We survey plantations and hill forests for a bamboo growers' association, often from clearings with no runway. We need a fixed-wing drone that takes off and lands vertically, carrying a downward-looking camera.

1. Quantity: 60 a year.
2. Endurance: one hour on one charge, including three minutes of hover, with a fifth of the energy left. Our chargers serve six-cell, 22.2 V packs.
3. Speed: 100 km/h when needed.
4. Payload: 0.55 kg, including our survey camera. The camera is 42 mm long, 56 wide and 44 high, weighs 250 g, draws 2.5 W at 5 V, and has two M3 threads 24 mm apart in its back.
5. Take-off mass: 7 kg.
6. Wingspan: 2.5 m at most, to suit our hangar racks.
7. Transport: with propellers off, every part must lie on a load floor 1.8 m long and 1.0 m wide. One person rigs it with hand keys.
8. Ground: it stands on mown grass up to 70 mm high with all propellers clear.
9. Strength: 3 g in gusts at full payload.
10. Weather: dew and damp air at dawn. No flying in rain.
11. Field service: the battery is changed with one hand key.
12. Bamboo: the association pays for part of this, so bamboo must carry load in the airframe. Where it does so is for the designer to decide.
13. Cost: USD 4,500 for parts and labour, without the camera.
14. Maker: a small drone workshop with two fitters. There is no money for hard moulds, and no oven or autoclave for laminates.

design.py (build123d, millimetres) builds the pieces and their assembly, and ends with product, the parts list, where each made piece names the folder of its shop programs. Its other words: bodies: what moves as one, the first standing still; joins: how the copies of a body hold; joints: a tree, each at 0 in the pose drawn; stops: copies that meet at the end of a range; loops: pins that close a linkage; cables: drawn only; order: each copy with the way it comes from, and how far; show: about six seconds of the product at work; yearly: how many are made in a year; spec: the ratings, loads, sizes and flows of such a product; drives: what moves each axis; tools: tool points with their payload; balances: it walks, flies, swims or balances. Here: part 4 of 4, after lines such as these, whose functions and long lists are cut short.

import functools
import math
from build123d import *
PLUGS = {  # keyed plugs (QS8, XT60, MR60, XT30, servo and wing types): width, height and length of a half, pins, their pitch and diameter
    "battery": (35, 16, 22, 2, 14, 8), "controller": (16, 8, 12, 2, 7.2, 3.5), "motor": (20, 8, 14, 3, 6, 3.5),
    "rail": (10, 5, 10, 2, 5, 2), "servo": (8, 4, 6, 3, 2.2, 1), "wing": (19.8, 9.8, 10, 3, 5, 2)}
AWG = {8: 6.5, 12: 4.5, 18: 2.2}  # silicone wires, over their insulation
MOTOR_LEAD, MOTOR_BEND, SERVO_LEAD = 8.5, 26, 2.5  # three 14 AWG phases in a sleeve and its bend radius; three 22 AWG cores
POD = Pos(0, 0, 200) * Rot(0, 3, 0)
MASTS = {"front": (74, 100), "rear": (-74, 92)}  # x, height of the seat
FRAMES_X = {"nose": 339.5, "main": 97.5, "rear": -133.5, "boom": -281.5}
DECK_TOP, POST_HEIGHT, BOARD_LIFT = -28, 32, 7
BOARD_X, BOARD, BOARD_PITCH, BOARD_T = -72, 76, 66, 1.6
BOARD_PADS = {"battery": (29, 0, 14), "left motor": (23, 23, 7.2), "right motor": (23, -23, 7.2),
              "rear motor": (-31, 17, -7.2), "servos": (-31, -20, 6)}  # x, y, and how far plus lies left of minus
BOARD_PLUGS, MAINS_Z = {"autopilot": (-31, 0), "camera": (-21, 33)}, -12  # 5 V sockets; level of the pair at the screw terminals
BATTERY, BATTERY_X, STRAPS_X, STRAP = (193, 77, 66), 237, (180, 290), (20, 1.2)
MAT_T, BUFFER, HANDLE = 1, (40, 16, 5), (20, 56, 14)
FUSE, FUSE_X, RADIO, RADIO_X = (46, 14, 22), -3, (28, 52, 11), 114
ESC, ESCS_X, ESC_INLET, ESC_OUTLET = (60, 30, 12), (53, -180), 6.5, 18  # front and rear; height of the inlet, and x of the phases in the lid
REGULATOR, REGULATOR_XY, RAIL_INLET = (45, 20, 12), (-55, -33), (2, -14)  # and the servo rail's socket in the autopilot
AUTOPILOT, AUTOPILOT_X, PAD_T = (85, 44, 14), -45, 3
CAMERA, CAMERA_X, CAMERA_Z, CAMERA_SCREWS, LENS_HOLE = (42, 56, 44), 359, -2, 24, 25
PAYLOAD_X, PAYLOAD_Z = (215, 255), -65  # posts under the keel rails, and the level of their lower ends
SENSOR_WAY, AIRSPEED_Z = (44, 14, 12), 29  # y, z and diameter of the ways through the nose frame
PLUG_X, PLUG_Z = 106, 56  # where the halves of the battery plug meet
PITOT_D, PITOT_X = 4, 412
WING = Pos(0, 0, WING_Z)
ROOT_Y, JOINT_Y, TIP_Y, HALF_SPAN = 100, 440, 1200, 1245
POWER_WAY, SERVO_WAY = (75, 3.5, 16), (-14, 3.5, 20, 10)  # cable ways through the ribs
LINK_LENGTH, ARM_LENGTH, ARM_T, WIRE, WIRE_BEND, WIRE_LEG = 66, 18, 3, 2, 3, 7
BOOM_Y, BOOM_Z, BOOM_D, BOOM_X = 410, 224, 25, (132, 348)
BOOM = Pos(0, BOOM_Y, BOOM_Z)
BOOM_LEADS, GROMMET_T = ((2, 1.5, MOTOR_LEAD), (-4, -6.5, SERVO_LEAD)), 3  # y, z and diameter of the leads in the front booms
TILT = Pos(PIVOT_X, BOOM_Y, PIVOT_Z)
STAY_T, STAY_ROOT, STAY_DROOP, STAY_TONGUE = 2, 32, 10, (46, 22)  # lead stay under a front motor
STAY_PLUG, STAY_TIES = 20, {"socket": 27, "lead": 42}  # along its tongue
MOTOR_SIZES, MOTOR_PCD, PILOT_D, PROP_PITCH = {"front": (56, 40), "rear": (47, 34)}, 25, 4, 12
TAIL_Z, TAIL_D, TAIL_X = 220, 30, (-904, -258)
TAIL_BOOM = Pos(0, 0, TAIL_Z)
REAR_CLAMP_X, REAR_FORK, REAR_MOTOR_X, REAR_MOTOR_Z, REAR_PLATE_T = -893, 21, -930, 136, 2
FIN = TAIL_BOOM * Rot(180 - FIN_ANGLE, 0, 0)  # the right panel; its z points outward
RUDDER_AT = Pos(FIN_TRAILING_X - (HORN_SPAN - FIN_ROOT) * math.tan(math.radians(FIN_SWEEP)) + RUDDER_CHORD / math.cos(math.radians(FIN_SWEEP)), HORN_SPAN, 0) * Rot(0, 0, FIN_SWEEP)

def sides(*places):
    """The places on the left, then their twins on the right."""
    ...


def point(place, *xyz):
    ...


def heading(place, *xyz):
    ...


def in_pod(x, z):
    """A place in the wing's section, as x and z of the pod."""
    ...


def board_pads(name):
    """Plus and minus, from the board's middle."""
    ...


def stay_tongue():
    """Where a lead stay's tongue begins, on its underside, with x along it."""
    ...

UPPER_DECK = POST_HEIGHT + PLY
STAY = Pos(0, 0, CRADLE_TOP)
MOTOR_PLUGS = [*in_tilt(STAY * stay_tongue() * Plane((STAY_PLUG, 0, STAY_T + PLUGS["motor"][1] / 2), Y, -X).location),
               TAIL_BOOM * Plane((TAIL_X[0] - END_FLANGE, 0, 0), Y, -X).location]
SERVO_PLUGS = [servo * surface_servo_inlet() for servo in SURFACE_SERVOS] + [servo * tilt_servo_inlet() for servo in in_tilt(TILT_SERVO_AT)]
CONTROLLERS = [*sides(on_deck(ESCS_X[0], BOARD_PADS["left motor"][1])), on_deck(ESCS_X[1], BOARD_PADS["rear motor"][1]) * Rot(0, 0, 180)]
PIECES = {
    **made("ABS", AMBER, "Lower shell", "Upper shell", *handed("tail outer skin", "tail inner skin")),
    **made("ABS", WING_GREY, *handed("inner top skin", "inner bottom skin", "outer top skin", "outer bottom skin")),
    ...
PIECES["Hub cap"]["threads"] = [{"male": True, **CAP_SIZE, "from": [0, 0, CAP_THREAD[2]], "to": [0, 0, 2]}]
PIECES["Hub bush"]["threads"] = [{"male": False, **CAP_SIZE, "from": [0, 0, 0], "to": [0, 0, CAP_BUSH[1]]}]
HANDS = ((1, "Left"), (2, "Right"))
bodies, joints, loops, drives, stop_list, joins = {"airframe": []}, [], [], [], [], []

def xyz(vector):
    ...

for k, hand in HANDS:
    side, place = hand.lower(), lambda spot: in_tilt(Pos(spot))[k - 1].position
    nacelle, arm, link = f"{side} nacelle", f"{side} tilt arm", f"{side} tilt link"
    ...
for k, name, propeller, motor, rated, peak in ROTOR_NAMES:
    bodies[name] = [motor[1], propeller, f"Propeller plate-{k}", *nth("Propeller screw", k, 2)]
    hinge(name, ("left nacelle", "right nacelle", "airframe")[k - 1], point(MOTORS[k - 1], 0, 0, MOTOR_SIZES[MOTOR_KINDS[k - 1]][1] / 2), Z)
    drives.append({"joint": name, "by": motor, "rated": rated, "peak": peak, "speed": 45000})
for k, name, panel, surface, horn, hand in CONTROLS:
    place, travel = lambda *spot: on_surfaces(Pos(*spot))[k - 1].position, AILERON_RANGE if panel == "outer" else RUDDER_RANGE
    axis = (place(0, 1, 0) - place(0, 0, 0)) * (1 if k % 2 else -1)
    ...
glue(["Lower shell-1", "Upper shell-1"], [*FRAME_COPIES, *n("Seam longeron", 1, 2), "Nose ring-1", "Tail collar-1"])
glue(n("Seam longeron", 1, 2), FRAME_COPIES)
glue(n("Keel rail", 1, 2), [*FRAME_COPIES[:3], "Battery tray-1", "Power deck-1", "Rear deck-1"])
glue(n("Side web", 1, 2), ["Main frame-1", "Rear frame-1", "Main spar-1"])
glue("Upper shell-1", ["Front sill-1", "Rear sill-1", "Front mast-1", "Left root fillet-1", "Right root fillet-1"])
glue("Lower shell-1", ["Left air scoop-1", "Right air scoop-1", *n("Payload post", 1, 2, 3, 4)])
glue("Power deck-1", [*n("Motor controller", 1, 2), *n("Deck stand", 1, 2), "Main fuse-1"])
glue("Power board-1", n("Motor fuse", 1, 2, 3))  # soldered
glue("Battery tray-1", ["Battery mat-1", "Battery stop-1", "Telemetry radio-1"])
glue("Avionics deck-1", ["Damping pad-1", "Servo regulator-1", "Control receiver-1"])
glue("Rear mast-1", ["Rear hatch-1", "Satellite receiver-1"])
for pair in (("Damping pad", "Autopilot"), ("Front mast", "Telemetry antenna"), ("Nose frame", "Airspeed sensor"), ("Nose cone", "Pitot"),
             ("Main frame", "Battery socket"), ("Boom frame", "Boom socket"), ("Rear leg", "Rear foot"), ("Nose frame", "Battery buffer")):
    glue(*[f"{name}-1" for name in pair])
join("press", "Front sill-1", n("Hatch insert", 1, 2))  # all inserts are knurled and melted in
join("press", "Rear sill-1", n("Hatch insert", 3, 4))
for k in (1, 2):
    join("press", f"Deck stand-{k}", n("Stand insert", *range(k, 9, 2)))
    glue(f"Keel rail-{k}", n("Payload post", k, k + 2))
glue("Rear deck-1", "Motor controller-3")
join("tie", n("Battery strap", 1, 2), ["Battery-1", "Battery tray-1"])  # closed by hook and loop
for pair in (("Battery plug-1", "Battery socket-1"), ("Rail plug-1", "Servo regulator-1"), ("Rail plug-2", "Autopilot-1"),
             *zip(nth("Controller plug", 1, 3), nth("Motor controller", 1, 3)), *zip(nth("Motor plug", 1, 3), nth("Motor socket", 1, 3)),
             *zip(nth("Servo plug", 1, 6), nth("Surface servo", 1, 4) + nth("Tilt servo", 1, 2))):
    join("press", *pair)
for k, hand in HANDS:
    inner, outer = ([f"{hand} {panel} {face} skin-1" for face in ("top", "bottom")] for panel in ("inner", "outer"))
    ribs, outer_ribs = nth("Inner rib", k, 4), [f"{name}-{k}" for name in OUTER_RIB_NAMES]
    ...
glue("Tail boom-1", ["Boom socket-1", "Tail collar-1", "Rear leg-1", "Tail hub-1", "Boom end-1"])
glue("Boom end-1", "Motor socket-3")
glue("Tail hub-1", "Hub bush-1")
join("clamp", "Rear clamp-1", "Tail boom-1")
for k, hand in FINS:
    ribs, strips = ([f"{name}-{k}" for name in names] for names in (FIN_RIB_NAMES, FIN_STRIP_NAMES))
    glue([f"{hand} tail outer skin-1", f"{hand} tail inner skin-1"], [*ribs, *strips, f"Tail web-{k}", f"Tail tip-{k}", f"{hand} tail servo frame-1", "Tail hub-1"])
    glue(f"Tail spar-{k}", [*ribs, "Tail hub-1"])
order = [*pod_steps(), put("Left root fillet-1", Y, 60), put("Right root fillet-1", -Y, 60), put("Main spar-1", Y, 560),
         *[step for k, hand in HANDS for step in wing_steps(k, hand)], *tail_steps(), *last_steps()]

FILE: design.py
def run(d, corners, radius=None):
    """Points and headings along straights that are joined by bends of three diameters."""
    ways = [(b - a).normalized() for a, b in zip(corners, corners[1:])]
    path = [(corners[0], ways[0])]
    for corner, before, after in zip(corners[1:], ways, ways[1:]):
        back = (radius or 3.3 * d) * math.tan(math.radians(before.get_angle(after)) / 2)
        path += [(corner - before * back, before), (corner + after * back, after)]
    return [["airframe", xyz(spot), xyz(way)] for spot, way in [*path, (corners[-1], ways[-1])]]


def lead(d, colour, corners, *more, radius=None):
    return {"d": d, "finish": f"{colour} rubber", "through": run(d, corners, radius) + list(more)}


def spots(frame, *corners, hand=1):
    return [point(frame, x, hand * y, z) for x, y, z in corners]


def power_leads():
    pad, pack, half = DECK_TOP + BOARD_LIFT + BOARD_T, DECK_TOP + MAT_T + BATTERY[2], PLUGS["battery"][2]
    for k, colour in enumerate(("red", "black")):
        pads = {name: (BOARD_X + x, y) for name in BOARD_PADS for x, y in [board_pads(name)[k]]}
        x, y = pads["battery"]
        yield lead(AWG[8], colour, spots(POD, (BATTERY_X - 25, y, pack), (165, y, PLUG_Z), (PLUG_X + half, y, PLUG_Z)))
        down, terminal = [(PLUG_X - half, y, PLUG_Z), (62, y, PLUG_Z), (62, y, MAINS_Z)], (x, y, MAINS_Z)
        fused = [[*down, (FUSE_X + FUSE[0] / 2, y, MAINS_Z)], [(FUSE_X - FUSE[0] / 2, y, MAINS_Z), terminal]]
        yield from (lead(AWG[8], colour, spots(POD, *corners)) for corners in ([[*down, terminal]] if k else fused))
        for name, middle, way in (("left motor", ESCS_X[0], 1), ("right motor", ESCS_X[0], 1), ("rear motor", ESCS_X[1], -1)):
            (x, y), plug = pads[name], middle - way * (ESC[0] / 2 + PLUGS["controller"][2])
            high, low = pad + AWG[12] / 2, DECK_TOP + ESC_INLET
            yield lead(AWG[12], colour, spots(POD, (x, y, high), (plug - 26 * way, y, high), (plug - 8 * way, y, low), (plug, y, low)))
        pin, level = PLUGS["rail"][4] * (0.5 - k), DECK_TOP + UPPER_DECK + REGULATOR[2] / 2
        slot, plug = (-100 - 4 * k, -22 - 4 * k), (REGULATOR_XY[0] - REGULATOR[0] / 2 - PLUGS["rail"][2], REGULATOR_XY[1] + pin)
        yield lead(AWG[18], colour, spots(POD, (*pads["servos"], pad), (*pads["servos"], -12), (*slot, -3), (*slot, level), (plug[0] - 5 - 2 * k, plug[1], level), (*plug, level)))
        x, top = AUTOPILOT_X + RAIL_INLET[0] + pin, DECK_TOP + UPPER_DECK + PAD_T + AUTOPILOT[2] + PLUGS["rail"][2]
        yield lead(AWG[18], colour, spots(POD, (x, REGULATOR_XY[1], level + REGULATOR[2] / 2), (x, REGULATOR_XY[1], top + 8), (x, RAIL_INLET[1], top + 8), (x, RAIL_INLET[1], top)))


def behind(plug, kind, more=0):
    """Where the lead enters a female half."""
    return point(plug, 0, 0, -PLUGS[kind][2] - more)


def outlet(k, up=0):
    """Where the phases leave a controller's lid."""
    return point(CONTROLLERS[k - 1], ESC_OUTLET, 0, ESC[2] - 3 + up)


def wing_leads():
    for (k, name), hand in zip(HANDS, (1, -1)):
        nacelle, way_x, way_z = f"{name.lower()} nacelle", POWER_WAY[0], POWER_WAY[1]
        pod, wing, boom = (functools.partial(spots, frame, hand=hand) for frame in (POD, WING, sides(BOOM)[k - 1]))
        (_, z), (front, height), (aft, level) = in_pod(way_x - 2, way_z), in_pod(way_x + 5.5, way_z), in_pod(*SERVO_WAY[:2])
        over, half = STAY_T + MOTOR_LEAD / 2 + 0.1, PLUGS["motor"][2]
        on_nacelle = lambda *places: [[nacelle, xyz((sides(TILT)[k - 1] * place).position), xyz(heading(place, -1, 0, 0))] for place in places]
        tongue = lambda x: STAY * stay_tongue() * Pos(x, 0, over)
        side, drop, d = BOOM_LEADS[0]
        yield lead(d, "black", [outlet(k), outlet(k, z - DECK_TOP - ESC[2] + 3)] + wing((way_x - 2, BOOM_Y + side, way_z))
                   + boom((107, side, -5), (140, side, -5), (220, side, drop), (BOOM_X[1] + 4, side, drop)),
                   *on_nacelle(Pos(108, 0, -12) * Rot(0, 90, 0), tongue(STAY_TONGUE[0]), tongue(STAY_PLUG + half)), radius=MOTOR_BEND)
        yield {"d": d, "finish": "black rubber", "through": on_nacelle(tongue(STAY_PLUG - half), STAY * Pos(MOTOR_SIZES["front"][0] / 2 + 3, 0, over))}
        side, drop, d = BOOM_LEADS[1]
        plug = SERVO_PLUGS[k + 3]
        rise = behind(plug, "servo", 10)
        yield lead(d, "black", pod((-2.5, 14, 21), (front, 14, 21), (front, 14, height)) + wing((way_x + 5.5, BOOM_Y - 28, way_z))
                   + boom((90, -6, 10), (104, -5.5, -4), (140, -5.5, -6), (220, side, drop), (BOOM_X[1] + 9, side, drop))
                   + [Vector(rise.X, rise.Y, BOOM_Z + drop), rise, behind(plug, "servo")])
        yield lead(d, "black", pod((-21, 14, 21), (-21, 14, level), (aft, 32, level)) + wing((SERVO_WAY[0], JOINT_Y - PLUGS["wing"][2], SERVO_WAY[1])))
        yield lead(d, "black", wing(*[(SERVO_WAY[0], y, SERVO_WAY[1]) for y in (JOINT_Y + PLUGS["wing"][2], 560)]) + [behind(SERVO_PLUGS[k - 1], "servo", more) for more in (16, 0)])


def tail_leads():
    exit_x, motor, half = REAR_MOTOR_X - MOTOR_SIZES["rear"][0] / 2 - 3, REAR_MOTOR_Z - 3, PLUGS["motor"][2]
    aft = exit_x - MOTOR_BEND - 1
    yield lead(MOTOR_LEAD, "black", [outlet(3), outlet(3, 30), point(TAIL_BOOM, -246, 0, 0), behind(MOTOR_PLUGS[2], "motor")], radius=MOTOR_BEND)
    yield lead(MOTOR_LEAD, "black", [point(MOTOR_PLUGS[2], 0, 0, half), *spots(Location(), (aft, 0, TAIL_Z), (aft, 0, motor), (exit_x, 0, motor))], radius=MOTOR_BEND)
    for hand in (1, -1):
        root, servo = point(FIN * RUDDER_AT, LINK_LENGTH + 7, -105, 0), behind(SERVO_PLUGS[2], "servo")
        ahead = spots(POD, (-80, -5, 21), (-80, -5, 32), (-140, -5, 32), (-200, -5, 26)) + [Vector(-250, root.Y, root.Z), root, servo]
        yield lead(SERVO_LEAD, "black", spots(Location(), *ahead, hand=hand))


def signal_leads():
    pad, lid, radio = DECK_TOP + BOARD_LIFT + BOARD_T, DECK_TOP + ESC[2], DECK_TOP + RADIO[2]
    (rear_x, rear_z), (front_x, front_z), (y, z, _) = MASTS["rear"], MASTS["front"], SENSOR_WAY
    supply, payload = ((BOARD_X + a, b) for a, b in BOARD_PLUGS.values())
    longeron = lambda lift: [(x, side, height + lift) for x, side, height in ((108, 30, 3), (135, 77, 3), (200, 73, 3), (300, 60, 3), (328, y, z - 2.5), (352, y, z - 2.5))]
    for d, corners in (
            (3, ((*supply, pad), (*supply, -10), (supply[0], 8, 2), (supply[0], 8, 17), (-87.5, 8, 17))),  # power board
            (2.5, ((-73, -35, 19), (-73, -35, 33), (-78, -15, 33), (-78, -15, 21))),  # the regulator's 5 V, to the second supply input
            (2.5, ((*payload, pad), (*payload, -4), (-70, 41, -4), (60, 41, -4), (88, 32, 6), *longeron(3), (352, CAMERA[1] / 2, z + 0.5))),  # the camera's supply
            (2, ((-37.5, 35, 11), (-29, 35, 11), (-29, 35, 30), (-31, 14, 30), (-31, 14, 21))),  # control receiver
            (2, ((-155, 6, lid), (-155, 6, 13), (-87.5, 0, 13))),  # rear motor controller
            (2.5, ((-2.5, 0, 13), (RADIO_X - 9, 0, 13), (RADIO_X - 9, 0, radio))),  # telemetry radio
            (2.5, ((RADIO_X - 2, 0, radio), (RADIO_X - 2, 0, 28), (front_x, 0, 28), (front_x, 0, front_z))),  # its antenna
            (3, ((rear_x, 0, rear_z), (rear_x, 0, 56), (-21, 0, 56), (-21, 0, 21)))):  # satellite receiver
        yield lead(d, "black", spots(POD, *corners))
    for hand, end in ((1, [(352, CAMERA[1] / 2, z - 2.5)]), (-1, [(350, 30, AIRSPEED_Z), (350, 12, AIRSPEED_Z)])):  # front motor controllers; camera and airspeed sensor
        yield lead(2, "black", spots(POD, (-2.5, 18, 13), (28, 18, 13), (28, 18, lid), hand=hand))
        yield lead(2.5, "black", spots(POD, (-2.5, 8, 17), (20, 8, 17), (50, 14, 12), (85, 14, 12), *longeron(0), *end, hand=hand))
    yield lead(PITOT_D, "white", spots(POD, (PITOT_X, 0, 0), (403, 0, 0), (388, 0, 26), (FRAMES_X["nose"] + 13.5, 0, 26)))  # twin hose for total and static pressure

# Rail 22.2 V, 65 A in hover and 155 A for seconds: battery, 110 A anti-spark plug, 150 A fuse, 8 AWG pair, screw terminals J1 and J8, six shunts.
#   J2, J3, J4, each behind its own 80 A fuse: a 12 AWG pair and an XT60 to each 80 A motor controller; from each, three 14 AWG phases and an MR60 to its motor (60 A peak, sensorless).
# Rail 7.4 V, 15 A: fuse F1, J5, servo regulator, the autopilot's servo rail; an 18 AWG pair and an XT30 lead to each of the two.
#   A three-core lead to each tilt servo (3 A), aileron servo (1.2 A, through the wing plug) and tail servo (1.2 A); each has its own position sensor.
# Rail 5 V, 2 A: fuse F2, converter U2 and J6, with the current and voltage signals, to the autopilot (0.9 A), which falls back on the servo regulator's 5 V.
#   It feeds and reads the satellite receiver, control receiver, telemetry radio and airspeed sensor, and commands the three motor controllers and the camera.
# Rail 5 V, 2 A, for the payload alone: fuse F3, converter U3 and J7 to the camera (0.5 A).
# The compass stands on the rear mast, far from the battery's leads; the pairs are laced side by side, and twisted where they run free.
# Stop: the safety switch on the satellite receiver and the transmitter's kill switch cut all motor outputs; the battery plug isolates everything.
cables = [*power_leads(), *wing_leads(), *tail_leads(), *signal_leads()]

product = {
    "name": "Bamboo-composite tilt-rotor VTOL drone",
    "yearly": 60,
    "pieces": PIECES,
    "bodies": bodies,
    "joins": joins,
    "joints": joints,
    "loops": loops,
    "stops": stop_list,
    "drives": drives,
    # The payload is the camera and 0.3 kg on the posts. The neutral point lies at x = 9; with the pack on its stop, the centre of gravity lies at 30 as drawn and at 37
    # with the whole payload, 9 to 12% of the mean chord ahead of it. Without the camera it lies at 19, so another nose load takes the camera's place.
    "tools": [{"on": "Camera-1", "at": xyz(point(POD, CAMERA_X, 0, CAMERA_Z)), "payload_kg": 0.25},
              {"on": "Payload post-1", "at": xyz(point(POD, sum(PAYLOAD_X) / 2, 0, PAYLOAD_Z - 20)), "payload_kg": 0.3}],
    "balances": True,
    "cables": cables,
    "order": order,
    "show": [
        {"move": {"left rotor": -720, "right rotor": 720, "rear rotor": 720}, "seconds": 1, "steady": True},
        {"move": {"left rotor": -1440, "right rotor": 1440, "rear rotor": 1440, "left tilt": 10, "right tilt": -10}, "seconds": 1, "steady": True},
        {"move": {"left rotor": -2520, "right rotor": 2520, "rear rotor": 2130, "left tilt": 90, "right tilt": 90}, "seconds": 1.5, "steady": True},
        {"move": {"left rotor": -3060, "right rotor": 3060, "left aileron": 20, "right aileron": -20, "left ruddervator": 25, "right ruddervator": 25}, "seconds": 0.75, "steady": True},
        {"move": {"left rotor": -3600, "right rotor": 3600, "left aileron": -20, "right aileron": 20, "left ruddervator": -25, "right ruddervator": -25}, "seconds": 0.75, "steady": True},
        {"move": {"left rotor": -4680, "right rotor": 4680, "rear rotor": 3240, "left tilt": 0, "right tilt": 0,
                  "left aileron": 0, "right aileron": 0, "left ruddervator": 0, "right ruddervator": 0}, "seconds": 1.5, "steady": True},
    ],
    # Of the pack's 488 Wh a fifth stays in reserve and three minutes of hover take 72; the rest gives 68 minutes at 65 km/h (280 W), or 27 at 100 km/h (700 W).
    "spec": {"size": [None, 2 * HALF_SPAN, None], "grams": 7000, "volts": 22.2, "watts": 280, "run_hours": 1,
             "loads": [{"on": copy, "newtons": newtons, "way": [0, 0, 1]} for copy, newtons in (("Cradle-1", 50), ("Cradle-2", 50), ("Motor seat-1", 40))]},  # full thrust
}
